**Background**

A builder of automatic screwdriving stations needs an offset servo gear drive for its fixed spindles. In these stations a machine column stands on the spindle line, so the motor has to sit beside that line. The drive works spindle down in a dry assembly hall. It is carried by the next spindle module, with no other support.

**Goals**

- Output torque 30 Nm peak and 11.4 Nm rated, at 300 rpm, in both directions.
- Reduction 10:1, to suit the existing controller.
- Gear play at the output of no more than half a degree, because the tightening angle is read at the motor.
- No grease on the workpiece.
- 300 drives a year.

**Constraints**

- Without cables: at most 130 x 255 x 85 mm and 3.6 kg.
- From 130 mm behind the tip of the output square, nothing within 25 mm of the spindle axis.
- A neighbouring spindle limits the drive to 32 mm beyond the spindle axis, on the side away from the motor.
- Motor: the builder's standard 400 W, 200 V servo with built-in encoder, 1.27 Nm (peak 3.82), 3,000 rpm. It is 60 mm square and 110 mm long, with a 50 x 3 mm spigot, four M5 screws on a 70 mm circle and a plain shaft of 14 x 30 mm. Its shaft may bear 245 N radially.
- Next module: driven by a 3/8 inch square (ISO 1174) that stands 9 mm ahead of the joint face. The drive takes its reaction in a female crown of twelve teeth, 38 mm at the tips and 42.6 mm at the roots, with gaps of 5.2 mm. Its spigot has an M50 x 1 outside thread, 10 mm long. Fitters couple it by hand with a pin spanner.
- The maker is a small machine shop that cuts its own gears. It cannot grind teeth after hardening, and it assembles by hand.

**Design reasoning**

**What 30 Nm asks of the motor**

At 10:1 and an assumed 90% efficiency, the motor gives 1.27 x 10 x 0.9 = 11.4 Nm rated and 3.82 x 10 x 0.9 = 34 Nm at its peak. The controller limits that to 30. Speed is 3,000 / 10 = 300 rpm. The motor covers the peak, but at the rated torque it has nothing to spare for more friction.

**Getting past the column**

The column's clear space has a radius of 25 mm and the motor is 30 mm to its side, so the axes must stand at least 55 mm apart. A single gear pair fails here. Its wheel would have a radius of 10/11 of the offset, 50 mm, and only 32 mm are free beyond the spindle.

Two spur stages fit, with the three shafts in one plane so that the case is no higher than the motor. The first has 14 and 56 teeth of module 0.8, the second 18 and 45 of module 1. That is 4 x 2.5 = 10. The centres are 28 and 31.5 mm, so the offset is 59.5 mm. Both wheels come out near 46 mm in diameter and turn in rooms of 24 mm radius in a 60 mm case. Round the output the case has a radius of 28 mm, which leaves a 4 mm wall.

Helical teeth would run more quietly, but they push along the shafts and change sides at every reversal. Spur teeth need only light axial location.

**Teeth that cannot be ground**

At 30 Nm the second stage carries 30 / 0.0225 = 1,333 N at the pitch circle. The first carries at most the motor's 30 / (10 x 0.9) = 3.33 Nm, or 3.33 / 0.0056 = 595 N. Face widths of 22 and 12 mm bring these to 61 and 50 N per mm. The nominal contact stress is about 1,030 MPa in the second stage and 1,120 MPa in the first (474 x √(F/(b·d) x (u+1)/u)). That calls for hard flanks, so the gears are 16MnCr5, carburised 0.2 and 0.15 mm deep. The thin case keeps a tough core in the small tips.

The teeth are hobbed to size, tumbled and then hardened. Each gear gives up 0.04 mm of tooth thickness as room for distortion. The play at the output is 0.08 / 22.5 rad from the second stage, and 0.08 / 22.4 rad divided by 2.5 from the first: 17 arcmin from the teeth. Play in the bearings and their seats adds to that. Giving up 0.06 mm would leave more room for distortion, but the teeth would then take 26 arcmin and the bearing seats about 5, and only 30 are allowed. Pinions are shifted by +0.3 and wheels by -0.3, so the centres stay standard.

**Keeping the load off the motor shaft**

A pinion straight on the motor shaft would load it with 595 / cos 20° = 633 N, against 245 N allowed. A separate input shaft with two bearings and a flexible coupling would solve that, but it needs its own length, and the length limit leaves 26 mm.

I clamp the input shaft rigidly on the motor shaft and give it one 608 bearing beside the pinion. A 9.6 mm neck lets it bend a little. The motor locates the shaft, so the bearing floats 0.5 mm off its shoulder. I estimate 175 N on the motor shaft at 30 Nm, plus 55 N if the two are 0.04 mm out of line: 230 N. The motor's seat is therefore bored to 50.08 mm, and the motor centres itself on the input shaft before its screws are tightened.

The first stage lies in front, which leaves the space behind it for the socket. A slit collar closes the socket. Its M4 screw pulls 6 kN, and 2 x 6,000 x 0.1 x 7 mm gives 8.4 Nm, twice the motor's peak.

**Shafts that pass each other**

The intermediate shaft runs in two 609 bearings, 49 mm between centres. Both tangential tooth forces push it the same way, so each bearing carries up to 0.99 kN, against a static rating of 1.66 kN. The output shaft runs in two 6002; the rear one takes 1,419 x 40/60 = 946 N, against 2.85 kN static.

The first wheel passes close to the output shaft. A body of 16.5 mm leaves 0.29 mm there. The weakest place of this shaft is its square: 30,000 / (0.208 x 9.5³) = 168 MPa in torsion, against about 435 at yield for hardened 42CrMo4. Fatigue is still open: the square meets its shoulder without a radius, and may need one.

Both wheels are pressed on and keyed, so nothing can unscrew at a reversal. The first wheel's key alone would see 13,300 / 7 / (5 x 1.6) = 238 MPa, so the press fit is meant to carry the torque, which a sum at its least interference must prove.

**A joint that carries everything**

The neck has the crown in its end. At 30 Nm each of twelve teeth takes 30 / 0.0202 / 12 = 124 N if all share the load. A 90 degree cone leads the mate in.

The M50 thread needs a nut that turns while both modules stand still. It rides on the neck and is held by a snap ring, which floats 3 mm in a track. The drive's weight tilts the joint with at most 31 x 0.0595 = 1.8 Nm; the ring's strength under that and the tightened nut has yet to be calculated. Screwing the whole drive onto the thread would swing the motor round and leave its final angle to chance. Four slots in the nut let a fitter push the snap ring in to free it.

**Housings from billet**

At 300 a year, casting tools make little sense, and the seats would need machining anyway. Both housings are milled from 7075-T6 in three set-ups each, then nickel-plated with the seats masked. In steel they would weigh 2.8 times as much and break the mass limit. All bearing seats and dowel holes of a housing are cut in one set-up, so the centres agree across the seam. The rear housing passes up to 30 Nm to the case. Two 5 mm dowels, 56 mm apart, carry it with about 530 N each. Six M4 screws close the seam.

**Grease, with the spindle pointing down**

The drive holds 45 g of fluid grease. A 15 x 35 x 7 lip seal in the neck keeps it off the workpiece. At the other end, a slinger and a 0.5 mm gap round the hub keep it off the clamp. Sealant closes the seam and the front cover, and a fibre gasket lies under the motor.

**Cables**

Two angled plugs on top of the motor face forward. Power runs in a 7 mm cable with four cores of 0.75 mm², the encoder in a 6 mm cable. Neither enters the gear case.

**Order of assembly and service**

The dowels, the output shim, the front output bearing and the 608 go into the case. Wheels and the remaining bearings are pressed on at the bench. The output wheel then runs between the first wheel and the rear 609, which overlap it by 14.7 and 3.7 mm. The two shafts must therefore be meshed from the side and lowered in together. The input shaft, rear housing, seal and nut follow.

The motor goes on with loose screws. The input shaft is pushed home from the front, and the clamp is tightened through a port in the underside. After a few turns of the spindle the motor screws are tightened. The cover, the grease and the cables come last. For service, two M3 threads force the housings apart.

**Check against the brief**

- Peak torque, 30 Nm: to be tested. The 609 and 6002 bearings and the clamp carry it by calculation; fatigue of the shafts and tooth roots is not worked out yet. The flanks have a finite life, and the buyer must say how many screws it has to cover.
- Rated torque, 11.4 Nm: to be tested, as it rests on 90% efficiency. If that is missed, seal and grease must drag less.
- Speed and reduction: met, 300 rpm and 10:1, both ways.
- Gear play: to be tested. The teeth take 17 of the 30 arcmin allowed, and 0.012 mm of play at each bearing seat adds about 5, which makes 17 + 5 = 22 arcmin. But H7 seats bored to their wide end, with bearing rings at their smallest, add about 14, which makes 31 before any play inside the bearings, so the seats must be held closer than H7. A trial batch has to show whether the output stays within 30 arcmin and hardened gears still turn freely, or whether they must be sorted into pairs.
- Size: met, 117.5 x 229 x 76 mm of 130 x 255 x 85.
- Mass: about 3.15 kg, an estimate; to be weighed.
- Column: met. The motor stays 29.5 mm from the axis. Where the rear housing comes within 25 mm, it ends 114 mm behind the tip.
- Neighbouring spindle: met, 28 of 32 mm.
- Motor shaft load: to be tested. By the same estimate, a drive that settles about 0.05 mm out of line reaches 245 N at full torque.
- Next module: met, with a 9.5 mm square 9 mm ahead of the joint face, twelve crown teeth at 38 and 42.6 mm with 5.2 mm gaps, and an M50 x 1 nut with pin holes.
- Grease: to be tested.
- Volume: not shown. The processes need no moulds or dies, but the shop's hours for 300 drives must be added up.

The weak spots are the unground flanks, whose life at a constant 30 Nm is finite, and the motor's alignment, which depends on the fitter keeping to the order. Torque is not measured at the output, so each drive has to be calibrated.

design.py (build123d, millimetres) builds the pieces and their assembly, and ends with product, the parts list, where each made piece names the folder of its shop programs. Its other words: bodies: what moves as one, the first standing still; joins: how the copies of a body hold; joints: a tree, each at 0 in the pose drawn; flexible: thin and springy; stops: copies that meet at the end of a range; couples: gears, screws, belts and cables; cables: drawn only; order: each copy with the way it comes from, and how far; show: about six seconds of the product at work; part_of: the larger machine; yearly: how many are made in a year; spec: the ratings, loads, sizes and flows of such a product; drives: what moves each axis; tools: tool points with their payload. Part 1 of 2:

FILE: design.py
"""Offset servo drive for a screwdriving spindle: 400 W motor, two spur stages, 10:1, 30 N m.

The motor axis lies at x = 0 and the front face of the case at y = 0. Names that end in _Y are stations, rearward from that face.
In a piece's own frame z runs rearward along its shaft and y points down; for the case and the shafts, z is the station.
"""
from math import acos, cos, degrees, radians, sin, sqrt, tan

from build123d import *


# ---- Gearing: 56/14 x 45/18 = 10
PRESSURE_ANGLE, SHIFT, BACKLASH = 20, 0.3, 0.04  # pinions +, wheels -; backlash comes off each gear, with room for the quench
MODULE_1, PINION_1, WHEEL_1, WIDTH_1 = 0.8, 14, 56, 12
MODULE_2, PINION_2, WHEEL_2, WIDTH_2 = 1, 18, 45, 22
MID_X = MODULE_1 * (PINION_1 + WHEEL_1) / 2
OUT_X = MID_X + MODULE_2 * (PINION_2 + WHEEL_2) / 2
WHEEL_1_Y, WHEEL_2_Y = 16.5, 29.5
CASE_1, CASE_2 = 0.15, 0.2  # depth of each stage's hard case: a fifth of the module at most, so that the tips keep a tough core
# The flanks are hobbed to size and tumbled, and not ground after the quench
WHEEL_1_BORE, WHEEL_2_BORE = 14, 18
KEY_5, KEY_6 = (5, 3, 2.3), (6, 3.5, 2.8)  # DIN 6885: width, depth in the shaft, depth in the hub
KEYWAY_R, KEY_EDGE = 0.5, 0.4  # keyway corners are rounder than DIN 6885, against quench cracks
KEY_1_L, KEY_2_L = 10, 18
KEY_1_Y, KEY_2_Y = 22.2, 40  # middles

# ---- Fits and small features
PRESS, SEAT_FIT, RUNNING = 0.04, 0.009, 0.03  # oversize of wheel seats (s6) and ball bearing journals; play at spigots
SEAT_PLAY = 0.012  # outer rings slide into their H7 seats
END_PLAY, RING_PLAY = 0.25, 0.05  # the intermediate and output shafts float so far between their two bearings
IN_FLOAT = 0.5  # the motor locates the input shaft, whose one bearing floats so far off the shoulder that it was seated on
LEAD, SMALL_LEAD, EDGE, SEAM_EDGE, HOLE_EDGE = 0.5, 0.3, 0.5, 0.2, 0.2  # chamfers
RELIEF_W, RELIEF_DEEP = 1.2, 0.2  # grinding reliefs
CENTRE_D, CENTRE_PILOT, CENTRE_DEEP = 3.4, 1.6, 3.5  # DIN 332 A centre holes
PITCH = {2: 0.4, 2.5: 0.45, 3: 0.5, 4: 0.7, 5: 0.8}
CLEAR = {2: 2.4, 2.5: 2.9, 3: 3.4, 4: 4.5, 5: 5.5}

# ---- Bought parts: bore, outside, width (ball bearings: and the inner ring's outside)
B608, B609, B6000, B6002, B6202 = (8, 22, 7, 12.5), (9, 24, 7, 13.8), (10, 26, 8, 15.1), (15, 32, 9, 20.4), (15, 35, 11, 21.4)
IN_SEAT_D, MID_SEAT_D, OUT_SEAT_D = B608[1] + SEAT_PLAY, B609[1] + SEAT_PLAY, B6002[1] + SEAT_PLAY
SEAL, OUT_SHIM, END_WASHER = (15, 35, 7), (22, 31.9, 0.5), (4.3, 12, 1)
COLLAR, COLLAR_SLIT, COLLAR_SCREW = (16, 32, 11), 1.6, (11.5, 3.5)  # clamp collar, and the seat of its M4 screw
PORT_D, PORT_PITCH, PORT_PLUG_L = 8, 1, 8  # screw plug DIN 906 M8 x 1
SEAL_OVERSIZE, SEAL_LIP_D = 0.25, 14.4  # DIN 3760, as sold
CLIP_8, CLIP_15 = (7.6, 0.8, 1.5, 3.2), (14.3, 1, 2.2, 3.6)  # DIN 471: groove, thickness, back, ears
CLIP_32 = (33.7, 1.2, 3.2, 5.4)  # DIN 472, likewise
CLIP_PLAY = 0.1
DOWEL_D, DOWEL_L, DOWEL_SUNK = 5, 26, 10  # they guide the rear housing 3.5 before it meets the first bearing
DOWEL_SEAT_D, DOWEL_SLIP_D = DOWEL_D - 0.02, DOWEL_D + 0.02  # reamed: pressed into the case, F7 in the rear housing

# ---- Gear case
SIDE, CORNER_R, NOSE_R, NOSE_SLOPE = 60, 5, 28, 30
AXIS_Z = SIDE / 2
SEAM_Y, ROOT_R = 50, 1.5
NOSE_X = OUT_X + (NOSE_R - SIDE / 2 * sin(radians(NOSE_SLOPE))) / cos(radians(NOSE_SLOPE))
BOLT_SQUARE = 70 / sqrt(2)
FLOOR_Y, WHEEL_ROOM_R, INPUT_ROOM_R, CUSP_R = 14.5, 24, 15, 3
IN_FRONT_Y, MID_FRONT_Y, MID_REAR_Y, OUT_FRONT_Y, OUT_REAR_Y = 6.5, 7, 56, -4, 56  # front faces of the ball bearings
SMALL_SHOULDER_BORE, SHOULDER_BORE = 18, 27  # behind the small bearings and the output bearings
MID_ROOM_Y, MID_LOBE_Y, HEAD_ROOM_Y, HEAD_ROOM_D = 6, 65, 69.5, 13  # floors beyond the intermediate shaft and its end screw
BORE_CLIP_Y = OUT_FRONT_Y + B6002[2]  # a circlip keeps the front output bearing in its seat
EDGE_SCREW_X, EDGE_SCREW_OFF = (41, 71.5), 25.5
EDGE_SCREWS = [(x, side * EDGE_SCREW_OFF) for x in EDGE_SCREW_X for side in (-1, 1)]
SUNK_SCREWS = [(-21, -13), (-21, 13)]  # under the motor
DOWELS = [(13, -25), (-13, 25)]  # in the motor block
JACK_D, JACKS = 3, [(48.5, side * EDGE_SCREW_OFF) for side in (-1, 1)]  # M3 threads to force the housings apart
DOWEL_HOLE, CASE_M4_DEEP, COVER_M5_DEEP = DOWEL_SUNK + 1, 16.5, 12  # the cover's holes end 2.5 short of the gear room
# Two plugged ports in the underside: one to grease the second stage, one in line with the collar's screw
PORT_X, PORT_THREAD_L, PORT_DEEP, PORT_SUNK = COLLAR_SCREW[0], 10.5, 21, 0.5
GREASE_PORT_Y = WHEEL_2_Y + WIDTH_2 / 2

# ---- Neck, crown and union nut
NUT_BORE, NECK_L = 46, 26
NECK_D = NUT_BORE - 0.2
CROWN_TEETH, CROWN_Y, CROWN_TIP_D, CROWN_ROOT_D, CROWN_MOUTH_D, CROWN_GAP = 12, -20.5, 38, 42.6, 44.4, 5.2
CROWN_CORNER_R = 1.1  # corners of the gaps
NUT_D, NUT_L, NUT_Y, NUT_FLOAT, NUT_TURN = 54, 31.5, -32.5, 3, -5
THREAD_D, THREAD_PITCH, THREAD_L, THREAD_RELIEF_D = 50, 1, 5.8, 50.3
# The next module's M50 x 1 spigot, threaded 10 long, bears on the neck: drawn tight, the nut's own step still lies behind that face.
NUT_RESERVE = 0.5
NUT_STEP = -NUT_Y + NUT_FLOAT - NECK_L + NUT_RESERVE
SPANNER_HOLES, SPANNER_D, SPANNER_DEEP, SPANNER_AT = 8, 5, 1.6, 13
SLOTS, SLOT_W, SLOT_L = 4, 4, 7.5  # through them the snap ring is pushed in to free the nut
NUT_CONE_D, NUT_CONE_L = 50.6, 4  # closes the snap ring as the nut goes on
RING_D, RING_B, RING_T, RING_Y, RING_TRACK_D = 47.2, 2.3, 1.5, -8.5, 41  # snap ring SB 46

# ---- Rear housing and cover
PLATE_T, BOSS_H, LOBE_H, BLOCK_H = 9, 22.5, 29, 33
BOSS_R, LOBE_R, BLEND_R, BOSS_EDGE = 22.5, 15, 3.5, 1
BOSS_ARC, LOBE_ARC, RUN_OUT = 143, 68, 1.5  # their chamfers run so far to each side, and end in cones that stand so far off the wall
RECESS_R, RECESS_FLOOR = 4, 4.5
SPIGOT_D, SPIGOT_H = 50, 3  # motor face of a 60 mm servo frame
MOTOR_SEAT_D = SPIGOT_D + 0.08  # D7: room for the motor to centre itself on the input shaft
POCKET_Y, HUB_BORE, COLLAR_ROOM_Y, COLLAR_ROOM_D = 52.5, 21, 67, 36  # the narrow gap round the hub keeps the grease off the collar
SUNK_SEAT, SUNK_D, MOTOR_M5_DEEP, REAR_DOWEL_HOLE = 24, 8, 18, DOWEL_L - DOWEL_SUNK + 1.5
COVER_T = 3
GASKET_T, GASKET_SQUEEZE, GASKET_BORE, GASKET_HOLE = 1, 0.1, SPIGOT_D + 0.5, 5.8

# ---- Shafts
TIP_Y, TIP_D, TIP_EDGE, SQUARE, SQUARE_L = -35, 12, 1.5, 9.5, 8.5  # across flats as the 3/8 inch square drive of ISO 1174
# The two front bearing shoulders carry no gear thrust, and are 0.4 to 0.5 under the catalogue's: one passes the first wheel, one clears the hob.
SEAL_TRACK_Y, SEAL_TRACK_D, OUT_BODY_D, OUT_COLLAR_D, OUT_END_Y = -21, 14.95, 16.5, 20, 67.8
BOSS_ROOM_Y = 68.5
# The input shaft is clamped on the motor shaft and has one bearing, beside the pinion; its slim neck takes up the motor's run-out.
# At 30 N m the motor shaft bears 175 N, and 55 N more if it is 0.04 off centre; 245 N are allowed.
IN_END_Y, IN_NECK_D, IN_CONE_Y, SLINGER_D, SLINGER_Y, HUB_D = 4, 9.6, 42, 24, 51.5, 20
COLLAR_Y, CLAMP_D, SLIT_W, SLIT_END_Y, SLIT_END_D = 68, COLLAR[0] - 0.04, 1, 65, 2.5  # the hub's slit end, under the collar
SOCKET_MOUTH_Y, CLAMP_SCREW_Y = COLLAR_Y + COLLAR[2], COLLAR_Y + COLLAR[2] / 2
SOCKET_DRILL, SOCKET_RELIEF_D, SOCKET_RELIEF_W = 11.5, 15.4, 4
MID_BODY_D, END_M4_DEEP, END_CONE_D = 12, 12, 5  # a screw in the rear centre hole keeps the rear bearing on its shoulder
MID_ENDS = (MID_FRONT_Y, MID_REAR_Y + B609[2])
PINION_2_Y = (WHEEL_1_Y + WIDTH_1, WHEEL_2_Y + WIDTH_2 + 0.5)
PINION_1_Y = (WHEEL_1_Y - 0.5, WHEEL_1_Y + WIDTH_1 + 0.5)
MID_TURN = 180 / WHEEL_1
OUT_TURN = 3 * 360 / WHEEL_2 - MID_TURN * PINION_2 / WHEEL_2

# ---- Servo motor: lengths from its flange face
MOTOR_Y = SEAM_Y + BLOCK_H + GASKET_T - GASKET_SQUEEZE
MOTOR_SHAFT_D, MOTOR_SHAFT_L, MOTOR_SEAL = 14, 30, (15, 26, 4)  # a plain h6 shaft with an oil seal
SOCKET_BORE, SOCKET_FLOOR_Y = MOTOR_SHAFT_D + 0.02, MOTOR_Y - MOTOR_SHAFT_L  # F6; the motor shaft stops on the floor
EAR_T, FRAME_AT, END_PLATE_AT, CAP_AT, CAP_STEP_AT, MOTOR_L = 6.5, 17, 87, 91.5, 99.5, 110
NOTCH, NOTCH_R, CAP_D, CAP_WALL = 9.8, 4.5, 50, 1.5
TIE_SCREW, CAP_SCREW, TIE_SEAT_AT = (26.5, -16.5), (26.5, 16.5), 89.5  # each four times round the axis
STATOR_D, STATOR_BORE, STATOR_AT, STATOR_L, STATOR_SLOTS, END_TURNS, POLES = 54, 30, 24, 42, 12, 5, 8
ROTOR_CORE_D, AIR_GAP = 24, 0.5
MOTOR_FRONT_AT, MOTOR_REAR_AT, DISC_AT, BOARD_AT, BOARD_POST_R = 2, 80, 92.5, 98.5, 19

# ---- Plugs: x, station, turn on the motor's top face; flange, screw spacing and hood as (across, along)
POWER_AT, POWER_FLANGE, POWER_SCREWS, POWER_HOOD = (7.3, 158.5, 0), (26, 20.5), (21.5, 16), (17, 15.5)
ENCODER_AT, ENCODER_FLANGE, ENCODER_SCREWS, ENCODER_HOOD = (-17, 184.5, -13), (22, 13.5), (17.5, 9), (13, 13.5)
SOCKET_T, PLUG_FLANGE_T, PLUG_H, CABLE_H = 3, 3.5, 13, 6.4
SOCKET_BLEND, PLUG_SCREW_L, PLUG_WASHER = 0.8, 6, (2, 4.4, 0.4)
GLAND_D, GLAND_L, GLAND_GAP, GLAND_THREAD, GLAND_THREAD_L = 14, 10.5, 3, 12, 5
POWER_D, ENCODER_D, SLEEVE_L = 7, 6, 26
POWER_SLEEVE, ENCODER_SLEEVE = [(6, 128, 69.5), (-1, 102, 69.3)], [(-23.5, 145, 69), (-26, 119, 66.5)]
# Both cables run forward over the motor
POWER_COIL = [
    (-14, 78, 68), (-26, 59, 66), (-45, 41, 59), (-68, 33, 48), (-92, 32, 32), (-113, 34, 22), (-138, 40, 16),
    (-164, 51, 11), (-185, 69, 7), (-200, 93, 4), (-203, 116, 5), (-196, 137, 4), (-178, 153, 10), (-152, 163, 9),
    (-128, 177, 4), (-99, 182, 5), (-73, 173, 5), (-56, 149, 5), (-53, 113, 8), (-64, 80, 16), (-80, 53, 28),
    (-97, 38, 35), (-112, 28, 33), (-127, 24, 29), (-146, 27, 24), (-164, 35, 20), (-178, 53, 17), (-187, 81, 14),
    (-191, 115, 13), (-183, 140, 15), (-167, 159, 18), (-148, 170, 20), (-128, 175, 24), (-105, 173, 26), (-82, 170, 28),
    (-60, 158, 29), (-48, 140, 29), (-45, 116, 31), (-52, 89, 34), (-65, 67, 37), (-81, 46, 41), (-99, 32, 41),
    (-119, 24, 39), (-140, 24, 34), (-159, 32, 28), (-173, 51, 24), (-178, 73, 22), (-176, 96, 23), (-170, 116, 26),
    (-160, 138, 30), (-149, 156, 35), (-134, 170, 38), (-117, 175, 38), (-98, 173, 36), (-77, 164, 37), (-64, 154, 39),
    (-56, 135, 41), (-56, 112, 42), (-62, 89, 41), (-73, 70, 39), (-85, 55, 38), (-99, 45, 38), (-118, 40, 40),
    (-138, 40, 40), (-157, 48, 40), (-174, 65, 37), (-185, 88, 33), (-190, 115, 28), (-182, 138, 25), (-166, 154, 24),
    (-145, 163, 21), (-124, 171, 18), (-96, 175, 18), (-76, 163, 18), (-66, 135, 19), (-67, 106, 22), (-77, 83, 26),
    (-88, 68, 30),
]
ENCODER_COIL = [
    (-30, 88, 64), (-36, 65, 58), (-46, 41, 49), (-58, 26, 41), (-77, 14, 32), (-97, 9, 25), (-115, 11, 19),
    (-133, 19, 13), (-151, 34, 7), (-168, 56, 4), (-177, 74, 7), (-180, 92, 13), (-182, 110, 19), (-179, 131, 21),
    (-167, 149, 18), (-148, 163, 15), (-126, 174, 11), (-98, 175, 11), (-74, 164, 11), (-60, 139, 15), (-61, 101, 25),
    (-72, 74, 29), (-88, 55, 30), (-107, 42, 31), (-126, 35, 32), (-145, 34, 34), (-164, 40, 33), (-184, 57, 28),
    (-198, 82, 21), (-204, 109, 14), (-198, 127, 11), (-183, 141, 7), (-166, 157, 4), (-151, 173, 4), (-129, 189, 4),
    (-100, 193, 5), (-73, 180, 9), (-54, 147, 17), (-52, 115, 20), (-64, 87, 21), (-82, 66, 24), (-102, 50, 26),
    (-121, 42, 29), (-141, 42, 31), (-158, 49, 30), (-168, 65, 29), (-169, 83, 27), (-166, 101, 28), (-158, 122, 29),
    (-146, 144, 31), (-133, 165, 32), (-119, 176, 31), (-101, 180, 26), (-85, 181, 19),
]


# ---- Shared geometry
def polar(r, angle):
    return (r * cos(radians(angle)), r * sin(radians(angle)))


def four_times(point):
    x, y = point
    return [(x, y), (-y, x), (-x, -y), (y, -x)]


BOLTS = four_times((BOLT_SQUARE / 2, BOLT_SQUARE / 2))


def half_section(points):
    """The section of a round piece, from (radius, z) corners."""
    with BuildSketch(Plane.XZ) as section:
        with BuildLine():
            Polyline(*points, close=True)
        make_face()
    return section.sketch


def bore_tool(x, y, mouth, floor, d, lead=LEAD, point=180):
    """The room of a hole along z, with a lead-in at its mouth and the drill's point beyond its floor."""
    way, r = (1 if floor > mouth else -1), d / 2
    rim = [(r, mouth + way * lead)] if lead else []
    tip = floor + way * r * tan(radians(90 - point / 2))
    with BuildPart() as room:
        revolve(half_section([(0, mouth), (r + lead, mouth), *rim, (r, floor), (0, tip)]), Axis.Z)
    return Pos(x, y) * room.part


def port_room(z):
    """The room of a plugged port, from the underside inward."""
    with BuildPart() as room:
        with Locations(Location((PORT_X, SIDE / 2, z), (90, 0, 0))):
            add([bore_tool(0, 0, 0, PORT_THREAD_L, PORT_D, HOLE_EDGE), bore_tool(0, 0, 0, PORT_DEEP, PORT_D - PORT_PITCH, 0, 118)])
    return room.part


def edges_at(part, z):
    return part.edges().filter_by(lambda e: abs(e.bounding_box().min.Z - z) < 1e-3 and abs(e.bounding_box().max.Z - z) < 1e-3)


def tip_radius(module, teeth, shift):
    return module * (teeth / 2 + 1 + shift)


def tooth_gaps(module, teeth, shift, z):
    """All that the hob takes from a blank, with a tooth on +x: involute flanks and rounded roots."""
    alpha, pitch_r = radians(PRESSURE_ANGLE), module * teeth / 2
    base, top, root = pitch_r * cos(alpha), tip_radius(module, teeth, shift) + 0.15, pitch_r - module * (1.25 - shift)
    thickness = module * (radians(90) + 2 * shift * tan(alpha)) - BACKLASH

    def half_gap(r):
        roll = acos(min(base / r, 1))
        return 180 / teeth - degrees(thickness / (2 * pitch_r) + tan(alpha) - alpha - tan(roll) + roll)

    foot = root + 0.3 * module
    radii = [foot + (top - foot) * k / 5 for k in range(6)]
    toe = half_gap(foot) - degrees(0.28 * module / root)
    with BuildSketch() as gap:
        with BuildLine():
            for side in (-1, 1):
                Spline(*[polar(r, side * half_gap(r)) for r in radii])
                TangentArc(polar(root, side * toe), polar(foot, side * half_gap(foot)), tangent=polar(1, side * (toe + 90)))
            Polyline(polar(top, -half_gap(top)), (top + 0.5, 0), polar(top, half_gap(top)))
            Line(polar(root, -toe), polar(root, toe))
        make_face()
    return Sketch([Pos(0, 0, z) * place * gap.face() for place in PolarLocations(0, teeth, 180 / teeth).local_locations])


def case_outline():
    """Square at the motor end; at the output end two flats run into an arc about the output axis."""
    x, y = polar(NOSE_R, NOSE_SLOPE)
    half = SIDE / 2
    with BuildSketch() as outline:
        with BuildLine():
            Polyline((OUT_X + x, y), (NOSE_X, half), (-half, half), (-half, -half), (NOSE_X, -half), (OUT_X + x, -y))
            ThreePointArc((OUT_X + x, -y), (OUT_X + NOSE_R, 0), (OUT_X + x, y))
        make_face()
        fillet(outline.vertices().filter_by(lambda v: abs(v.Y) > half - 1), CORNER_R)
    return outline.sketch


def room_outline(rounds):
    """Round rooms (x, radius) about the shafts, run together."""
    with BuildSketch() as room:
        for x, r in rounds:
            with Locations((x, 0)):
                Circle(r)
        fillet(room.vertices().filter_by(lambda v: abs(v.Y) > 1), CUSP_R)
    return room.sketch


GEAR_ROOM = [(0, INPUT_ROOM_R), (MID_X, WHEEL_ROOM_R), (OUT_X, WHEEL_ROOM_R)]


def crown_outline():
    with BuildSketch() as crown:
        Circle(CROWN_TIP_D / 2)
        with PolarLocations(CROWN_TIP_D / 2, CROWN_TEETH, 180 / CROWN_TEETH):
            RectangleRounded(CROWN_ROOT_D - CROWN_TIP_D, CROWN_GAP, CROWN_CORNER_R)
    return crown.sketch


def terrace_outline(rounds):
    """What stands above one step of the rear housing: the motor block, blended into these (x, radius) rounds."""
    with BuildSketch() as terrace:
        RectangleRounded(SIDE, SIDE, CORNER_R)
        for x, r in rounds:
            with Locations((x, 0)):
                Circle(r)
        if rounds:
            fillet(terrace.vertices().filter_by(lambda v: 1 < abs(v.Y) < LOBE_R), BLEND_R)
    return terrace.sketch


TERRACES = [(LOBE_H, []), (BOSS_H, [(MID_X, LOBE_R)]), (PLATE_T, [(MID_X, LOBE_R), (OUT_X, BOSS_R)])]
ROUND_EDGES = [(OUT_X, BOSS_R, BOSS_H, BOSS_ARC), (MID_X, LOBE_R, LOBE_H, LOBE_ARC)]


def terrace_room(floor, rounds):
    """The free room over one step of the rear housing, with a fillet at the foot of its wall."""
    with BuildPart() as room:
        with BuildSketch(Plane.XY.offset(floor)):
            Rectangle(4 * SIDE, 2 * SIDE)
            add(terrace_outline(rounds), mode=Mode.SUBTRACT)
        extrude(amount=BLOCK_H)
        fillet(room.faces().sort_by(Axis.Z)[0].inner_wires()[0].edges(), ROOT_R)
        split(bisect_by=Plane.YZ.offset(SIDE / 2 - CORNER_R + 0.2))
    return room.part


def round_edge_room(x, r, top, arc):
    """The chamfer of the boss or the lobe, which runs out at both ends."""
    off = RUN_OUT
    with BuildPart() as room:
        revolve(Rot(0, 0, -arc) * half_section([(r - BOSS_EDGE, top), (r + off, top), (r + off, top - BOSS_EDGE - off)]), Axis.Z, 2 * arc)
        with Locations(*[(*polar(r + off, a), top) for a in (-arc, arc)]):
            size = BOSS_EDGE + off - 0.02
            Cone(0, size, size, align=(Align.CENTER, Align.CENTER, Align.MAX))
    return Pos(x, 0) * room.part


def recess_outline():
    """Seats of the four edge screws: the inner two open to the side, the outer two to the corner."""
    reach = 24
    with BuildSketch() as recesses:
        for x, y in EDGE_SCREWS:
            with Locations((x, y)):
                Circle(RECESS_R)
            outward = Align.MIN if y > 0 else Align.MAX
            with Locations((x - RECESS_R, y)):
                Rectangle(reach if x > OUT_X else 2 * RECESS_R, reach, align=(Align.MIN, outward))
            if x > OUT_X:
                with Locations((x, y)):
                    Rectangle(reach - RECESS_R, 2 * RECESS_R, align=(Align.MIN, Align.CENTER))
    return recesses.sketch


# ---- Housings
def make_gear_case():
    with BuildPart() as case:
        extrude(case_outline(), SEAM_Y, dir=(0, 0, 1))
        chamfer(edges_at(case, 0), EDGE)
        chamfer(edges_at(case, SEAM_Y), SEAM_EDGE)
        # Neck, with the track in which the nut's snap ring floats
        with BuildSketch():
            with Locations((OUT_X, 0)):
                Circle(NECK_D / 2)
        extrude(amount=-NECK_L)
        fillet(edges_at(case, 0).filter_by(lambda e: e.is_closed), ROOT_R)
        chamfer(edges_at(case, -NECK_L), SMALL_LEAD)
        with BuildSketch(Plane.XY.offset(RING_Y - NUT_FLOAT)):
            with Locations((OUT_X, 0)):
                Circle(NUT_D / 2)
                Circle(RING_TRACK_D / 2, mode=Mode.SUBTRACT)
        extrude(amount=NUT_FLOAT + RING_T, mode=Mode.SUBTRACT)
        # Crown, whose cone leads the next module in
        extrude(Pos(OUT_X, 0, CROWN_Y) * crown_outline(), -NECK_L, mode=Mode.SUBTRACT)
        add(bore_tool(OUT_X, 0, -NECK_L, CROWN_Y, CROWN_TIP_D, (CROWN_MOUTH_D - CROWN_TIP_D) / 2), mode=Mode.SUBTRACT)
        # Gear room and seats
        extrude(Pos(0, 0, FLOOR_Y) * room_outline(GEAR_ROOM), SEAM_Y, dir=(0, 0, 1), mode=Mode.SUBTRACT)
        add([bore_tool(0, 0, FLOOR_Y, IN_FRONT_Y - IN_FLOAT, IN_SEAT_D),
             bore_tool(MID_X, 0, FLOOR_Y, MID_FRONT_Y, MID_SEAT_D),
             bore_tool(OUT_X, 0, FLOOR_Y, OUT_FRONT_Y - OUT_SHIM[2], OUT_SEAT_D),
             bore_tool(OUT_X, 0, CROWN_Y, CROWN_Y + SEAL[2], SEAL[1], SMALL_LEAD)], mode=Mode.SUBTRACT)
        add([bore_tool(0, 0, 0, FLOOR_Y, SMALL_SHOULDER_BORE),
             bore_tool(MID_X, 0, FLOOR_Y, MID_ROOM_Y, SMALL_SHOULDER_BORE, 0),
             bore_tool(OUT_X, 0, 0, CROWN_Y, SHOULDER_BORE, 0)], mode=Mode.SUBTRACT)
        add(bore_tool(OUT_X, 0, BORE_CLIP_Y, BORE_CLIP_Y + CLIP_32[1] + CLIP_PLAY, CLIP_32[0], 0), mode=Mode.SUBTRACT)
        # Tapped holes and dowel holes
        add([bore_tool(*at, SEAM_Y, SEAM_Y - CASE_M4_DEEP, 4, HOLE_EDGE) for at in EDGE_SCREWS + SUNK_SCREWS], mode=Mode.SUBTRACT)
        add([bore_tool(*at, 0, COVER_M5_DEEP, 5, HOLE_EDGE) for at in BOLTS], mode=Mode.SUBTRACT)
        add([bore_tool(*at, SEAM_Y, SEAM_Y - DOWEL_HOLE, DOWEL_SEAT_D, SMALL_LEAD) for at in DOWELS], mode=Mode.SUBTRACT)
        add(port_room(GREASE_PORT_Y), mode=Mode.SUBTRACT)
    return case.part


def make_rear_housing():
    with BuildPart() as housing:
        extrude(case_outline(), BLOCK_H, dir=(0, 0, 1))
        chamfer(edges_at(housing, 0), SEAM_EDGE)
        # Steps down from the motor block to the lobe, the boss and the plate
        for floor, rounds in TERRACES:
            add(terrace_room(floor, rounds), mode=Mode.SUBTRACT)
        for edge in ROUND_EDGES:
            add(round_edge_room(*edge), mode=Mode.SUBTRACT)
        extrude(Pos(0, 0, RECESS_FLOOR) * recess_outline(), PLATE_T, dir=(0, 0, 1), mode=Mode.SUBTRACT)
        rim = Pos(0, 0, PLATE_T) * case_outline().wire()
        chamfer(edges_at(housing, PLATE_T).filter_by(lambda e: (e @ 0.5).X > EDGE_SCREW_X[0] and rim.distance_to(e @ 0.5) < 1e-3), EDGE)
        # Rooms and seats
        pocket = POCKET_Y - SEAM_Y
        extrude(room_outline(GEAR_ROOM), pocket, dir=(0, 0, 1), mode=Mode.SUBTRACT)
        add([bore_tool(0, 0, pocket, BLOCK_H, HUB_BORE),
             bore_tool(MID_X, 0, pocket, MID_REAR_Y + B609[2] + END_PLAY - SEAM_Y, MID_SEAT_D),
             bore_tool(OUT_X, 0, pocket, OUT_REAR_Y + B6002[2] + END_PLAY - SEAM_Y, OUT_SEAT_D)], mode=Mode.SUBTRACT)
        add([bore_tool(0, 0, BLOCK_H, COLLAR_ROOM_Y - SEAM_Y, COLLAR_ROOM_D, 0),
             bore_tool(MID_X, 0, pocket, MID_LOBE_Y - SEAM_Y, SMALL_SHOULDER_BORE, 0),
             bore_tool(OUT_X, 0, pocket, BOSS_ROOM_Y - SEAM_Y, SHOULDER_BORE, 0)], mode=Mode.SUBTRACT)
        add([bore_tool(0, 0, BLOCK_H, BLOCK_H - SPIGOT_H, MOTOR_SEAT_D, SMALL_LEAD),
             bore_tool(MID_X, 0, pocket, HEAD_ROOM_Y - SEAM_Y, HEAD_ROOM_D, 0)], mode=Mode.SUBTRACT)
        # Screw holes and dowel holes
        add([bore_tool(*at, 0, PLATE_T, CLEAR[4], HOLE_EDGE) for at in EDGE_SCREWS], mode=Mode.SUBTRACT)
        add([bore_tool(*at, 0, BLOCK_H, CLEAR[4], HOLE_EDGE) for at in SUNK_SCREWS], mode=Mode.SUBTRACT)
        add([bore_tool(*at, BLOCK_H, SUNK_SEAT, SUNK_D, 0) for at in SUNK_SCREWS], mode=Mode.SUBTRACT)
        add([bore_tool(*at, BLOCK_H, BLOCK_H - MOTOR_M5_DEEP, 5, HOLE_EDGE) for at in BOLTS], mode=Mode.SUBTRACT)
        add([bore_tool(*at, 0, REAR_DOWEL_HOLE, DOWEL_SLIP_D, SMALL_LEAD) for at in DOWELS], mode=Mode.SUBTRACT)
        add([bore_tool(*at, 0, PLATE_T, JACK_D, HOLE_EDGE) for at in JACKS], mode=Mode.SUBTRACT)
        add(port_room(CLAMP_SCREW_Y - SEAM_Y), mode=Mode.SUBTRACT)
    return housing.part


def make_front_cover():
    with BuildPart() as cover:
        with BuildSketch():
            RectangleRounded(SIDE, SIDE, CORNER_R)
            with Locations(*BOLTS):
                Circle(CLEAR[5] / 2, mode=Mode.SUBTRACT)
        extrude(amount=-COVER_T)
        chamfer(cover.faces().sort_by(Axis.Z)[0].outer_wire().edges(), EDGE)
    return cover.part


def make_motor_gasket():
    with BuildPart() as gasket:
        with BuildSketch():
            RectangleRounded(SIDE, SIDE, CORNER_R)
            Circle(GASKET_BORE / 2, mode=Mode.SUBTRACT)
            with Locations(*BOLTS):
                Circle(GASKET_HOLE / 2, mode=Mode.SUBTRACT)
        extrude(amount=GASKET_T)
    return gasket.part


def make_union_nut():
    """z = 0 is its mouth."""
    r, bore, thread, relief = NUT_D / 2, NUT_BORE / 2, THREAD_D / 2, THREAD_RELIEF_D / 2
    groove = RING_Y - NUT_Y
    with BuildPart() as nut:
        revolve(half_section([
            (thread + 0.2, 0), (r - EDGE, 0), (r, EDGE), (r, NUT_L - EDGE), (r - EDGE, NUT_L), (NUT_CONE_D / 2, NUT_L), (bore, NUT_L - NUT_CONE_L),
            (bore, groove + RING_T + RING_PLAY), (RING_D / 2, groove + RING_T + RING_PLAY), (RING_D / 2, groove - RING_PLAY), (bore, groove - RING_PLAY),
            (bore, NUT_STEP), (relief, NUT_STEP), (relief, THREAD_L), (thread, THREAD_L), (thread, 0.2)]), Axis.Z)
        with Locations((0, 0, SPANNER_AT)), PolarLocations(0, SPANNER_HOLES):
            add(bore_tool(0, 0, r + 1, r - SPANNER_DEEP, SPANNER_D, 0, 118), rotation=(0, 90, 0), mode=Mode.SUBTRACT)
        for k in range(SLOTS):
            with BuildSketch(Plane((0, 0, NUT_L), x_dir=(0, 0, 1), z_dir=(*polar(1, k * 360 / SLOTS), 0))):
                SlotOverall(2 * SLOT_L, SLOT_W)
            extrude(amount=NUT_D, mode=Mode.SUBTRACT)
    return nut.part


# ---- Shafts and wheels. Profiles are (radius, station) from the front; stock is left a side for grinding.
def relief(d, start, stock_r):
    """A grinding relief in a seat of diameter d, from the seat's surface toward a shoulder behind it."""
    return [(stock_r, start - RELIEF_W), (d / 2 - RELIEF_DEEP, start - RELIEF_W), (d / 2 - RELIEF_DEEP, start)]


def relief_behind(d, start, stock_r):
    """The same, from a shoulder in front of the seat."""
    return [(d / 2 - RELIEF_DEEP, start), (d / 2 - RELIEF_DEEP, start + RELIEF_W), (stock_r, start + RELIEF_W)]


def clip_groove(clip, start, r):
    end = start + clip[1] + CLIP_PLAY
    return [(r, start), (clip[0] / 2, start), (clip[0] / 2, end), (r, end)]


def centre_hole(end, way, d=CENTRE_D):
    cone = (d - CENTRE_PILOT) / 2 / tan(radians(30))
    with BuildPart() as room:
        revolve(half_section([(0, end), (d / 2, end), (CENTRE_PILOT / 2, end + way * cone), (CENTRE_PILOT / 2, end + way * (CENTRE_DEEP - 0.5)),
                              (0, end + way * CENTRE_DEEP)]), Axis.Z)
    return room.part


def keyseat(d, key, length, middle):
    """The floor of a keyseat on the +x side of a shaft."""
    with BuildSketch(Plane((d / 2 - key[1], 0, middle), x_dir=(0, 0, 1), z_dir=(1, 0, 0))) as seat:
        SlotOverall(length, key[0])
    return seat.sketch


def keyseat_room(d, key, length, middle):
    with BuildPart() as room:
        extrude(keyseat(d, key, length, middle), key[0])
        fillet(room.faces().sort_by(Axis.X)[0].edges(), KEYWAY_R)
    return room.part


def input_profile(stock=0):
    journal, neck, tip = (B608[0] + SEAT_FIT) / 2 + stock, IN_NECK_D / 2, tip_radius(MODULE_1, PINION_1, SHIFT)
    slinger, hub, clamp = SLINGER_D / 2, HUB_D / 2, CLAMP_D / 2
    shoulder, (first, last) = IN_FRONT_Y + B608[2], PINION_1_Y
    return [(journal - LEAD, IN_END_Y), (journal, IN_END_Y + LEAD), *clip_groove(CLIP_8, IN_FRONT_Y - CLIP_8[1] - CLIP_PLAY, journal),
            *relief(B608[0], shoulder, journal), (neck, shoulder),
            (neck, first - tip + neck), (tip, first), (tip, last), (neck, last + tip - neck),
            (neck, IN_CONE_Y), (slinger, IN_CONE_Y + slinger - neck), (slinger, SLINGER_Y), (hub + 1, SLINGER_Y), (hub, SLINGER_Y + 1),
            (hub, COLLAR_Y - SMALL_LEAD), (hub - SMALL_LEAD, COLLAR_Y), (clamp + EDGE, COLLAR_Y), (clamp, COLLAR_Y + EDGE),
            (clamp, SOCKET_MOUTH_Y - SMALL_LEAD), (clamp - SMALL_LEAD, SOCKET_MOUTH_Y)]


def make_input_shaft():
    r, wide, relief_end = SOCKET_BORE / 2, SOCKET_RELIEF_D / 2, SOCKET_FLOOR_Y + SOCKET_RELIEF_W
    socket = [(r + SMALL_LEAD, SOCKET_MOUTH_Y), (r, SOCKET_MOUTH_Y - SMALL_LEAD), (r, relief_end), (wide, relief_end), (wide, SOCKET_FLOOR_Y), (0, SOCKET_FLOOR_Y)]
    with BuildPart() as shaft:
        revolve(half_section([(0, IN_END_Y), *input_profile(), *socket]), Axis.Z)
        fillet(shaft.edges().filter_by(GeomType.CIRCLE).filter_by(lambda e: abs(e.radius - wide) < 1e-3), KEYWAY_R)
        extrude(tooth_gaps(MODULE_1, PINION_1, SHIFT, PINION_1_Y[0] - 2), WIDTH_1 + 5, dir=(0, 0, 1), mode=Mode.SUBTRACT)
        add([centre_hole(IN_END_Y, 1), bore_tool(0, 0, SOCKET_MOUTH_Y, SOCKET_FLOOR_Y, SOCKET_DRILL, 0, 140)], mode=Mode.SUBTRACT)
        # The slit lets the collar close the socket; it ends in a cross hole
        with BuildSketch(Plane.YZ):
            with Locations((0, SLIT_END_Y)):
                Circle(SLIT_END_D / 2)
                Rectangle(SLIT_W, MOTOR_SHAFT_L, align=(Align.CENTER, Align.MIN))
        extrude(amount=HUB_D, both=True, mode=Mode.SUBTRACT)
    return shaft.part


def intermediate_profile(stock=0):
    journal, seat, body = (B609[0] + SEAT_FIT) / 2 + stock, (WHEEL_1_BORE + PRESS) / 2 + stock, MID_BODY_D / 2
    tip, (first, last), (front, rear) = tip_radius(MODULE_2, PINION_2, SHIFT), PINION_2_Y, MID_ENDS
    shoulder = MID_FRONT_Y + B609[2]
    return [(journal - LEAD, front), (journal, front + LEAD), *relief(B609[0], shoulder, journal), (body, shoulder), (body, WHEEL_1_Y - LEAD),
            (seat - 0.2, WHEEL_1_Y - LEAD), (seat, WHEEL_1_Y), *relief(WHEEL_1_BORE, first, seat),
            (tip - EDGE, first), (tip, first + EDGE), (tip, last - EDGE), (tip - EDGE, last), (body + 1, last), (body, last + 1), (body, MID_REAR_Y),
            *relief_behind(B609[0], MID_REAR_Y, journal), (journal, rear - LEAD), (journal - LEAD, rear)]


def make_intermediate_shaft():
    with BuildPart() as shaft:
        revolve(half_section([(0, MID_ENDS[0]), *intermediate_profile(), (0, MID_ENDS[1])]), Axis.Z)
        extrude(tooth_gaps(MODULE_2, PINION_2, SHIFT, PINION_2_Y[0] - 1), WIDTH_2 + 4, dir=(0, 0, 1), mode=Mode.SUBTRACT)
        add(keyseat_room(WHEEL_1_BORE, KEY_5, KEY_1_L, KEY_1_Y), mode=Mode.SUBTRACT)
        add([centre_hole(MID_ENDS[0], 1), centre_hole(MID_ENDS[1], -1, END_CONE_D)], mode=Mode.SUBTRACT)
        add(bore_tool(0, 0, MID_ENDS[1], MID_ENDS[1] - END_M4_DEEP, 4, 0), mode=Mode.SUBTRACT)
    return shaft.part


def output_profile(stock=0):
    track, journal, seat = SEAL_TRACK_D / 2 + stock, (B6002[0] + SEAT_FIT) / 2 + stock, (WHEEL_2_BORE + PRESS) / 2 + stock
    tip, body, collar = TIP_D / 2, OUT_BODY_D / 2, OUT_COLLAR_D / 2
    shoulder, wheel_end = OUT_FRONT_Y + B6002[2], WHEEL_2_Y + WIDTH_2
    return [(tip - TIP_EDGE, TIP_Y), (tip, TIP_Y + TIP_EDGE), (tip, SEAL_TRACK_Y), (track - LEAD, SEAL_TRACK_Y), (track, SEAL_TRACK_Y + 2 * LEAD),
            (track, OUT_FRONT_Y - 2), (journal, OUT_FRONT_Y - 1), *relief(B6002[0], shoulder, journal), (body, shoulder),
            (body, WHEEL_2_Y - 0.2), (seat, WHEEL_2_Y + 1), *relief(WHEEL_2_BORE, wheel_end, seat), (collar, wheel_end), (collar, OUT_REAR_Y),
            *relief_behind(B6002[0], OUT_REAR_Y, journal), *clip_groove(CLIP_15, OUT_REAR_Y + B6002[2], journal),
            (journal, OUT_END_Y - LEAD), (journal - LEAD, OUT_END_Y)]


def make_output_shaft():
    with BuildPart() as shaft:
        revolve(half_section([(0, TIP_Y), *output_profile(), (0, OUT_END_Y)]), Axis.Z)
        with BuildSketch(Plane.XY.offset(TIP_Y)):
            Circle(TIP_D)
            Rectangle(SQUARE, SQUARE, mode=Mode.SUBTRACT)
        extrude(amount=SQUARE_L, mode=Mode.SUBTRACT)
        add(keyseat_room(WHEEL_2_BORE, KEY_6, KEY_2_L, KEY_2_Y), mode=Mode.SUBTRACT)
        add([centre_hole(TIP_Y, 1), centre_hole(OUT_END_Y, -1)], mode=Mode.SUBTRACT)
    return shaft.part


def wheel(module, teeth, width, bore, key):
    tip, r = tip_radius(module, teeth, -SHIFT), bore / 2
    with BuildPart() as gear:
        revolve(half_section([(r, LEAD), (r + LEAD, 0), (tip - EDGE, 0), (tip, EDGE),
                              (tip, width - EDGE), (tip - EDGE, width), (r + LEAD, width), (r, width - LEAD)]), Axis.Z)
        extrude(tooth_gaps(module, teeth, -SHIFT, 0), width, dir=(0, 0, 1), mode=Mode.SUBTRACT)
        with BuildSketch():
            RectangleRounded(r + key[2], key[0], KEYWAY_R, align=(Align.MIN, Align.CENTER))
        extrude(amount=width, mode=Mode.SUBTRACT)
    return gear.part


def make_first_wheel():
    return wheel(MODULE_1, WHEEL_1, WIDTH_1, WHEEL_1_BORE, KEY_5)


def make_output_wheel():
    return wheel(MODULE_2, WHEEL_2, WIDTH_2, WHEEL_2_BORE, KEY_6)


# ---- Standard parts
def make_cap_screw(d, length, ribs=0):
    """ISO 4762."""
    head, key = {2.5: (4.5, 2), 3: (5.5, 2.5), 4: (7, 3), 5: (8.5, 4)}[d]
    tip, edge = 0.12 * d, 0.09 * d
    with BuildPart() as screw:
        revolve(half_section([(0, -length), (d / 2 - tip, -length), (d / 2, tip - length), (d / 2, 0), (head / 2, 0),
                              (head / 2, d - edge), (head / 2 - edge, d), (0, d)]), Axis.Z)
        with BuildSketch(Plane.XY.offset(d)):
            RegularPolygon(key / 2, 6, major_radius=False)
        extrude(amount=-0.55 * d, mode=Mode.SUBTRACT)
        if ribs:
            with BuildSketch(Plane.XY.offset(d / 4)):
                with PolarLocations(head / 2, ribs):
                    Rectangle(0.25, 0.25, rotation=45)
            extrude(amount=d, mode=Mode.SUBTRACT)
    return screw.part


def make_pan_screw(d, length):
    """ISO 7045."""
    high, tip = 0.8 * d, 0.12 * d
    with BuildPart() as screw:
        revolve(half_section([(0, -length), (d / 2 - tip, -length), (d / 2, tip - length), (d / 2, 0), (d, 0),
                              (d, 0.45 * high), (0.85 * d, 0.8 * high), (0.6 * d, high), (0, high)]), Axis.Z)
        with BuildSketch(Plane.XY.offset(high)):
            Rectangle(d, d / 4)
            Rectangle(d / 4, d)
        extrude(amount=-0.6 * high, mode=Mode.SUBTRACT)
    return screw.part


def make_plug_screw():
    """With a captive washer; z = 0 is the washer's underside."""
    with BuildPart() as screw:
        add(make_washer(*PLUG_WASHER))
        with Locations((0, 0, PLUG_WASHER[2])):
            add(make_pan_screw(2, PLUG_SCREW_L))
    return screw.part


def make_port_plug():
    """DIN 906."""
    with BuildPart() as plug:
        Cylinder(PORT_D / 2, PORT_PLUG_L, align=(Align.CENTER, Align.CENTER, Align.MAX))
        chamfer(plug.edges().filter_by(GeomType.CIRCLE), LEAD)
        with BuildSketch():
            RegularPolygon(2, 6, major_radius=False)
        extrude(amount=-PORT_PLUG_L / 2, mode=Mode.SUBTRACT)
    return plug.part


def make_clamp_collar():
    """Slit on +x; its screw crosses the slit from +y."""
    (bore, outside, width), (x, seat) = COLLAR, COLLAR_SCREW
    with BuildPart() as collar:
        add(make_washer(bore, outside, width))
        chamfer(collar.edges().filter_by(GeomType.CIRCLE), 0.6)
        Box(outside, COLLAR_SLIT, width, align=(Align.MIN, Align.CENTER, Align.MIN), mode=Mode.SUBTRACT)
        with Locations(Location((x, 0, width / 2), (-90, 0, 0))):
            for d, floor in ((7.5, seat), (CLEAR[4], 0), (4, -outside)):
                add(bore_tool(0, 0, outside, floor, d, 0), mode=Mode.SUBTRACT)
    return collar.part


def make_dowel():
    with BuildPart() as dowel:
        Cylinder(DOWEL_D / 2, DOWEL_L, align=(Align.CENTER, Align.CENTER, Align.MIN))
        chamfer(dowel.edges().filter_by(GeomType.CIRCLE), LEAD)
    return dowel.part


def make_key(key, length):
    """DIN 6885 A, lying on x = 0."""
    with BuildPart() as bar:
        extrude(keyseat(2 * key[1], key, length, 0), key[0])
        chamfer(bar.faces().filter_by(Axis.X).edges(), KEY_EDGE)
    return bar.part


def make_washer(bore, outside, width):
    with BuildPart() as washer:
        with BuildSketch():
            Circle(outside / 2)
            Circle(bore / 2, mode=Mode.SUBTRACT)
        extrude(amount=width)
    return washer.part


def make_inner_ring(bore, outside, width, ring):
    return make_washer(bore, ring, width)


def make_outer_ring(bore, outside, width, ring):
    """With the balls and both seals."""
    lip, r = ring / 2 + 0.1, outside / 2
    land = r - (ring - bore) / 2
    with BuildPart() as outer:
        revolve(half_section([(lip, 0.3), (land, 0.3), (land, 0), (r, 0), (r, width), (land, width), (land, width - 0.3), (lip, width - 0.3)]), Axis.Z)
    return outer.part


def make_circlip(groove, thickness, back, ears):
    """DIN 471."""
    r = groove / 2
    spread = degrees((ears / 2 + 0.5) / (r + ears / 2))
    with BuildPart() as clip:
        with BuildSketch():
            with Locations((-back / 4, 0)):
                Circle(r + 0.75 * back)
            with PolarLocations(r + ears / 2, 2, -spread, 4 * spread):
                Circle(ears / 2)
                Circle(ears / 5, mode=Mode.SUBTRACT)
            Circle(r, mode=Mode.SUBTRACT)
            Rectangle(groove + ears, 1.4, align=(Align.MIN, Align.CENTER), mode=Mode.SUBTRACT)
        extrude(amount=thickness)
    return clip.part


def make_bore_circlip(groove, thickness, back, ears):
    """DIN 472."""
    r, spread = groove / 2, 30
    with BuildPart() as clip:
        with BuildSketch():
            Circle(r)
            with Locations((back / 4, 0)):
                Circle(r - 0.75 * back, mode=Mode.SUBTRACT)
            Polygon((0, 0), polar(groove, -spread), polar(groove, spread), align=None, mode=Mode.SUBTRACT)
            with PolarLocations(r - ears / 2 - 0.4, 2, -spread, 4 * spread):
                Circle(ears / 2 - 0.4)
                Circle(ears / 5, mode=Mode.SUBTRACT)
        extrude(amount=thickness)
    return clip.part


def make_snap_ring():
    with BuildPart() as ring:
        with BuildSketch():
            Circle(RING_D / 2)
            Circle(RING_D / 2 - RING_B, mode=Mode.SUBTRACT)
            Rectangle(RING_D, 6, rotation=45, align=(Align.MIN, Align.CENTER), mode=Mode.SUBTRACT)
        extrude(amount=RING_T)
    return ring.part


def make_shaft_seal():
    """DIN 3760 A, its lip toward the gears."""
    lip, r, width = SEAL_LIP_D / 2, (SEAL[1] + SEAL_OVERSIZE) / 2, SEAL[2]
    with BuildPart() as seal:
        revolve(half_section([(r, 0), (r, width), (r - 1.5, width), (r - 1.5, 2), (lip + 3.6, 2), (lip + 2, 3.2), (lip + 2.2, 5.8), (lip + 0.8, 5.8), (lip, 4.8),
                              (lip + 0.7, 2.4), (lip + 2.6, 1), (lip + 3, 0), (r - 3, 0), (r - 2.8, 0.3), (r - 2.4, 0.3), (r - 2.2, 0)]), Axis.Z)
    return seal.part


# ---- Servo motor, bought as one unit. z = 0 is its flange face.
def motor_outline(z):
    """A square with its corners notched for the flange screws."""
    with BuildSketch(Plane.XY.offset(z)) as outline:
        Rectangle(SIDE, SIDE)
        with GridLocations(SIDE, SIDE, 2, 2):
            RectangleRounded(2 * NOTCH, 2 * NOTCH, NOTCH_R, mode=Mode.SUBTRACT)
        fillet(outline.vertices().filter_by(lambda v: max(abs(v.X), abs(v.Y)) > SIDE / 2 - 0.1), 1)
    return outline.sketch


def tie_recesses(z):
    with BuildSketch(Plane.XY.offset(z)) as recesses:
        with PolarLocations(0, 4), Locations((TIE_SCREW[0] - 3.5, TIE_SCREW[1] + 3.5)):
            RectangleRounded(12, 12, 3, align=(Align.MIN, Align.MAX))
    return recesses.sketch


def make_motor_flange():
    with BuildPart() as flange:
        with BuildSketch():
            RectangleRounded(SIDE, SIDE, CORNER_R)
            with Locations(*BOLTS):
                Circle(CLEAR[5] / 2, mode=Mode.SUBTRACT)
        extrude(amount=EAR_T)
        extrude(motor_outline(EAR_T), FRAME_AT - EAR_T, dir=(0, 0, 1))
        Cylinder((SPIGOT_D - RUNNING) / 2, SPIGOT_H, align=(Align.CENTER, Align.CENTER, Align.MAX))
        chamfer(edges_at(flange, -SPIGOT_H), 0.3)
        for d, floor in ((STATOR_D - 2, FRAME_AT - 3), (B6202[1], MOTOR_FRONT_AT), (MOTOR_SEAL[1], -SPIGOT_H)):
            add(bore_tool(0, 0, FRAME_AT, floor, d, 0), mode=Mode.SUBTRACT)
        add([bore_tool(*at, FRAME_AT, EAR_T + 1, 3, 0) for at in four_times(TIE_SCREW)], mode=Mode.SUBTRACT)
        with Locations(Plane.YZ.offset(SIDE / 2)), Locations((-13, 7.5), (13, 7.5)):
            CounterSinkHole(0.9, 1.4, 1.5)
    return flange.part

def make_motor_seal():
    lip, r, width = MOTOR_SEAL[0] / 2 - 0.1, MOTOR_SEAL[1] / 2, MOTOR_SEAL[2]
    with BuildPart() as seal:
        revolve(half_section([(r, 0), (r, width), (lip + 1.2, width), (lip, 1.2), (lip + 0.6, 0.5), (lip + 1.5, 0.5), (lip + 2.2, width - 1.2),
                              (r - 1.2, width - 1.2), (r - 1.2, 0)]), Axis.Z)
    return seal.part


def socket_blend():
    """The frame rises to the power socket on three sides; the fourth is flush with the notch."""
    with BuildPart() as blend:
        for z, wider in ((0, SOCKET_BLEND + 0.2), (SOCKET_BLEND, 0.2)):
            with BuildSketch(Plane(on_motor(POWER_AT)).offset(z)):
                RectangleRounded(POWER_FLANGE[0] + 2 * wider, POWER_FLANGE[1] + 2 * wider, 2 + wider)
        loft()
        with BuildSketch(Plane(on_motor(POWER_AT))):
            RectangleRounded(*POWER_FLANGE, 2)
        extrude(amount=SOCKET_T, mode=Mode.SUBTRACT)
        split(bisect_by=Plane.YZ.offset(SIDE / 2 - NOTCH - 1.2), keep=Keep.BOTTOM)
    return blend.part


def make_motor_frame():
    with BuildPart() as frame:
        extrude(motor_outline(FRAME_AT), END_PLATE_AT - FRAME_AT, dir=(0, 0, 1))
        add(bore_tool(0, 0, FRAME_AT, END_PLATE_AT, STATOR_D, 0), mode=Mode.SUBTRACT)
        add([bore_tool(*at, FRAME_AT, END_PLATE_AT, CLEAR[3], 0) for at in four_times(TIE_SCREW)], mode=Mode.SUBTRACT)
        add(socket_blend())
        with Locations((POWER_AT[0], -SIDE / 2, POWER_AT[1] - MOTOR_Y)):  # window for the leads
            Box(13, 16, 7, mode=Mode.SUBTRACT)
    return frame.part


def make_motor_end_plate():
    seat = MOTOR_REAR_AT + B6000[2] + 0.6
    with BuildPart() as plate:
        extrude(motor_outline(END_PLATE_AT), CAP_AT - END_PLATE_AT, dir=(0, 0, 1))
        add([bore_tool(0, 0, END_PLATE_AT, END_PLATE_AT - 1.5, STATOR_D - RUNNING, 0), bore_tool(0, 0, END_PLATE_AT, MOTOR_REAR_AT, B6000[1] + 6, 0)])
        for d, floor in ((B6000[1], seat), (12, CAP_AT)):
            add(bore_tool(0, 0, MOTOR_REAR_AT, floor, d, 0), mode=Mode.SUBTRACT)
        extrude(tie_recesses(TIE_SEAT_AT), 4, mode=Mode.SUBTRACT)
        add([bore_tool(*at, END_PLATE_AT, CAP_AT, CLEAR[3], 0) for at in four_times(TIE_SCREW)], mode=Mode.SUBTRACT)
        add([bore_tool(*at, END_PLATE_AT, CAP_AT, 2.5, 0) for at in four_times(CAP_SCREW)], mode=Mode.SUBTRACT)
        with BuildSketch(Plane.XY.offset(CAP_AT)):  # posts of the encoder board
            with PolarLocations(BOARD_POST_R, 3, 60):
                Circle(2.2)
                Circle(1, mode=Mode.SUBTRACT)
        extrude(amount=BOARD_AT - CAP_AT)
        with Locations(Plane.YZ.offset(SIDE / 2)), Locations((-3, CAP_AT - 1.6), (12.5, CAP_AT - 1.6)):
            Hole(0.9, 1.5)
    return plate.part


def make_stator_core():
    with BuildPart() as core:
        with BuildSketch(Plane.XY.offset(STATOR_AT)):
            Circle(STATOR_D / 2)
            Circle(STATOR_D / 2 - 3, mode=Mode.SUBTRACT)
            Circle(STATOR_BORE / 2 + 1)
            with PolarLocations(20, STATOR_SLOTS):
                Rectangle(10, 3.6)
            with PolarLocations(STATOR_BORE / 2, STATOR_SLOTS, 180 / STATOR_SLOTS):
                Rectangle(3, 1.5, mode=Mode.SUBTRACT)
            Circle(STATOR_BORE / 2, mode=Mode.SUBTRACT)
        extrude(amount=STATOR_L)
    return core.part


def make_stator_winding():
    """A coil on each tooth, joined by a ring at the rear."""
    with BuildPart() as winding:
        for k in range(STATOR_SLOTS):
            way = k * 360 / STATOR_SLOTS
            with BuildSketch(Plane((*polar(16.5, way), STATOR_AT + STATOR_L / 2), x_dir=(0, 0, 1), z_dir=(*polar(1, way), 0))):
                RectangleRounded(STATOR_L + 2 * END_TURNS - 2, 8.2, 3)
                Rectangle(STATOR_L, 3.6, mode=Mode.SUBTRACT)
            extrude(amount=7)
        with BuildSketch(Plane.XY.offset(STATOR_AT + STATOR_L + END_TURNS)):
            Circle(24)
            Circle(16, mode=Mode.SUBTRACT)
        extrude(amount=-1.5)
    return winding.part


def make_motor_rotor():
    """Shaft and core."""
    stub, front, rear, core, end = MOTOR_SHAFT_D / 2, B6202[0] / 2, B6000[0] / 2, ROTOR_CORE_D / 2, STATOR_AT + STATOR_L
    shoulder = MOTOR_FRONT_AT + B6202[2]
    with BuildPart() as rotor:
        revolve(half_section([(0, -MOTOR_SHAFT_L), (stub - LEAD, -MOTOR_SHAFT_L), (stub, LEAD - MOTOR_SHAFT_L), (stub, -SPIGOT_H), (front, -SPIGOT_H),
                              (front, shoulder), (front + 2, shoulder), (front + 2, STATOR_AT), (core, STATOR_AT), (core, end), (rear + 2, end),
                              (rear + 2, MOTOR_REAR_AT), (rear, MOTOR_REAR_AT), (rear, DISC_AT), (4, DISC_AT), (4, DISC_AT + 5), (0, DISC_AT + 5)]), Axis.Z)
    return rotor.part


def make_rotor_magnet():
    half = 180 / POLES - 3
    with BuildPart() as magnet:
        with BuildSketch():
            Polygon((0, 0), polar(STATOR_BORE, -half), polar(STATOR_BORE, half), align=None)
            Circle(STATOR_BORE / 2 - AIR_GAP, mode=Mode.INTERSECT)
            Circle(ROTOR_CORE_D / 2, mode=Mode.SUBTRACT)
        extrude(amount=STATOR_L)
    return magnet.part


def make_encoder_disc():
    with BuildPart() as disc:
        revolve(half_section([(4, 0), (8, 0), (8, 2.5), (16, 2.5), (16, 3.5), (6, 3.5), (6, 5), (4, 5)]), Axis.Z)
    return disc.part


def make_encoder_board():
    with BuildPart() as board:
        with BuildSketch():
            Circle(CAP_D / 2 - 3)
            with PolarLocations(BOARD_POST_R, 3, 60):
                Circle(CLEAR[2] / 2, mode=Mode.SUBTRACT)
        extrude(amount=1.6)
        with Locations((0, 13, -0.9)):  # read head over the disc's code tracks
            Box(7, 5, 1.8)
        with Locations((2, 2, 2.3)):  # interpolator
            Box(9, 9, 1.4)
        with Locations((13, -4, 2.4), (-10, 8, 2.4)):  # line driver, regulator
            Box(4, 8, 1.6)
        with Locations((-13, -11, 3.6)):  # header
            Box(7, 5, 4)
    return board.part


def on_motor(at):
    """The seat of a socket, in the motor's own frame."""
    return Location((at[0], -SIDE / 2, at[1] - MOTOR_Y), (90, 0, at[2]))


def make_encoder_cap():
    with BuildPart() as cap:
        extrude(motor_outline(CAP_AT), CAP_STEP_AT - CAP_AT, dir=(0, 0, 1))
        add(bore_tool(0, 0, CAP_AT, MOTOR_L, CAP_D, 0))
        fillet(edges_at(cap, MOTOR_L), 1.5)
        with BuildSketch(Plane(on_motor(ENCODER_AT))):  # tower under the socket
            with Locations((4, 0)):
                RectangleRounded(13, ENCODER_FLANGE[1] - 1, 2)
        extrude(amount=-17)
        add(bore_tool(0, 0, CAP_AT, MOTOR_L - CAP_WALL, CAP_D - 2 * CAP_WALL, 0), mode=Mode.SUBTRACT)
        with Locations(on_motor(ENCODER_AT)), Locations((3.5, 1.5)):
            Hole(3, 16)
        extrude(tie_recesses(TIE_SEAT_AT), 4, mode=Mode.SUBTRACT)
        add([bore_tool(*at, CAP_AT, CAP_STEP_AT, CLEAR[2.5], 0) for at in four_times(CAP_SCREW)], mode=Mode.SUBTRACT)
    return cap.part


def shroud_outline(hood, z, play=0):
    """One corner is cut off, so that the plug goes on one way only."""
    with BuildSketch(Plane.XY.offset(z)) as shroud:
        Rectangle(hood[0] - 3 + play, hood[1] - 5 + play)
        chamfer(shroud.vertices().sort_by(Axis((0, 0, 0), (1, 1, 0)))[0], 1.5)
    return shroud.sketch


POWER_PINS, ENCODER_PINS = (2.8, 1, 4, 1), (2.4, 2, 3, 3)  # pitches and counts


def make_socket(flange, screws, hood, pins):
    with BuildPart() as socket:
        with BuildSketch():
            RectangleRounded(*flange, 2)
            with GridLocations(*screws, 2, 2):
                Circle(1, mode=Mode.SUBTRACT)
        extrude(amount=SOCKET_T)
        chamfer(socket.faces().sort_by(Axis.Z)[-1].outer_wire().edges(), 0.3)
        extrude(shroud_outline(hood, SOCKET_T), 3, dir=(0, 0, 1))
        extrude(shroud_outline(hood, SOCKET_T, -1.6), 3, dir=(0, 0, 1), mode=Mode.SUBTRACT)
        with BuildSketch(Plane.XY.offset(SOCKET_T)):
            with GridLocations(*pins):
                Circle(0.4)
        extrude(amount=5.5)
    return socket.part


def make_plug(flange, screws, hood, pins, back_r, side_r, flute_r, rib_l, pips=False):
    """An angled plug; its cable leaves toward -y."""
    with BuildPart() as plug:
        Box(*hood, PLUG_H, align=(Align.CENTER, Align.CENTER, Align.MIN))
        fillet(plug.edges().filter_by(Axis.X).group_by(Axis.Z)[-1].sort_by(Axis.Y)[-1], back_r)
        fillet(plug.edges().filter_by(Axis.Y).group_by(Axis.Z)[-1], side_r)
        with BuildSketch():  # flutes that clear the screw heads
            with GridLocations(*screws, 2, 2):
                Circle(flute_r)
        extrude(amount=PLUG_H, mode=Mode.SUBTRACT)
        with BuildSketch():
            RectangleRounded(*flange, 2)
            with GridLocations(*screws, 2, 2):
                Circle(CLEAR[2] / 2, mode=Mode.SUBTRACT)
        extrude(amount=PLUG_FLANGE_T)
        if pips:
            with Locations((0, 0, PLUG_FLANGE_T)), GridLocations(screws[0] + 1.5, 0, 2, 1):
                Cylinder(0.6, 0.8)
        with BuildSketch(Plane.XZ.offset(hood[1] / 2)):
            with Locations((0, CABLE_H)):
                Circle(GLAND_THREAD / 2)
                Circle(POWER_D / 2 + 0.1, mode=Mode.SUBTRACT)
        extrude(amount=GLAND_GAP + GLAND_THREAD_L)
        with Locations((0, -hood[1] / 2, CABLE_H + GLAND_THREAD / 2)):  # rib over the cable outlet
            Box(1.5, rib_l, 1, align=(Align.CENTER, Align.MAX, Align.CENTER))
        extrude(shroud_outline(hood, 0, 0.2), 3.2, dir=(0, 0, 1), mode=Mode.SUBTRACT)
        with BuildSketch():
            with GridLocations(*pins):
                Circle(0.4)
        extrude(amount=6, mode=Mode.SUBTRACT)
    return plug.part


def make_gland_nut(cable):
    ribbed = GLAND_L - 2.5
    with BuildPart() as nut:
        with BuildSketch():
            Circle(GLAND_D / 2)
            with PolarLocations(GLAND_D / 2, 28):
                Circle(0.35, mode=Mode.SUBTRACT)
        extrude(amount=ribbed)
        with BuildSketch():
            RegularPolygon(GLAND_D / 2 - 1.2, 6, major_radius=False)
            Circle(GLAND_D / 2 - 0.5, mode=Mode.INTERSECT)
        extrude(amount=GLAND_L)
        for d, floor in ((GLAND_THREAD, GLAND_THREAD_L + 1), (cable, GLAND_L)):
            add(bore_tool(0, 0, 0, floor, d, 0), mode=Mode.SUBTRACT)
    return nut.part


def make_marker_sleeve(cable):
    """A soft, clear tube that grips its cable, with a label pocket on each side."""
    with BuildPart() as sleeve:
        with BuildSketch():
            Circle(cable / 2 + 0.6)
            with PolarLocations(cable / 2 + 1.7, 2):
                RectangleRounded(3.2, 7, 1.4)
                RectangleRounded(2.2, 6, 0.9, mode=Mode.SUBTRACT)
            Circle(cable / 2 - 0.1, mode=Mode.SUBTRACT)
        extrude(amount=SLEEVE_L)
    return sleeve.part
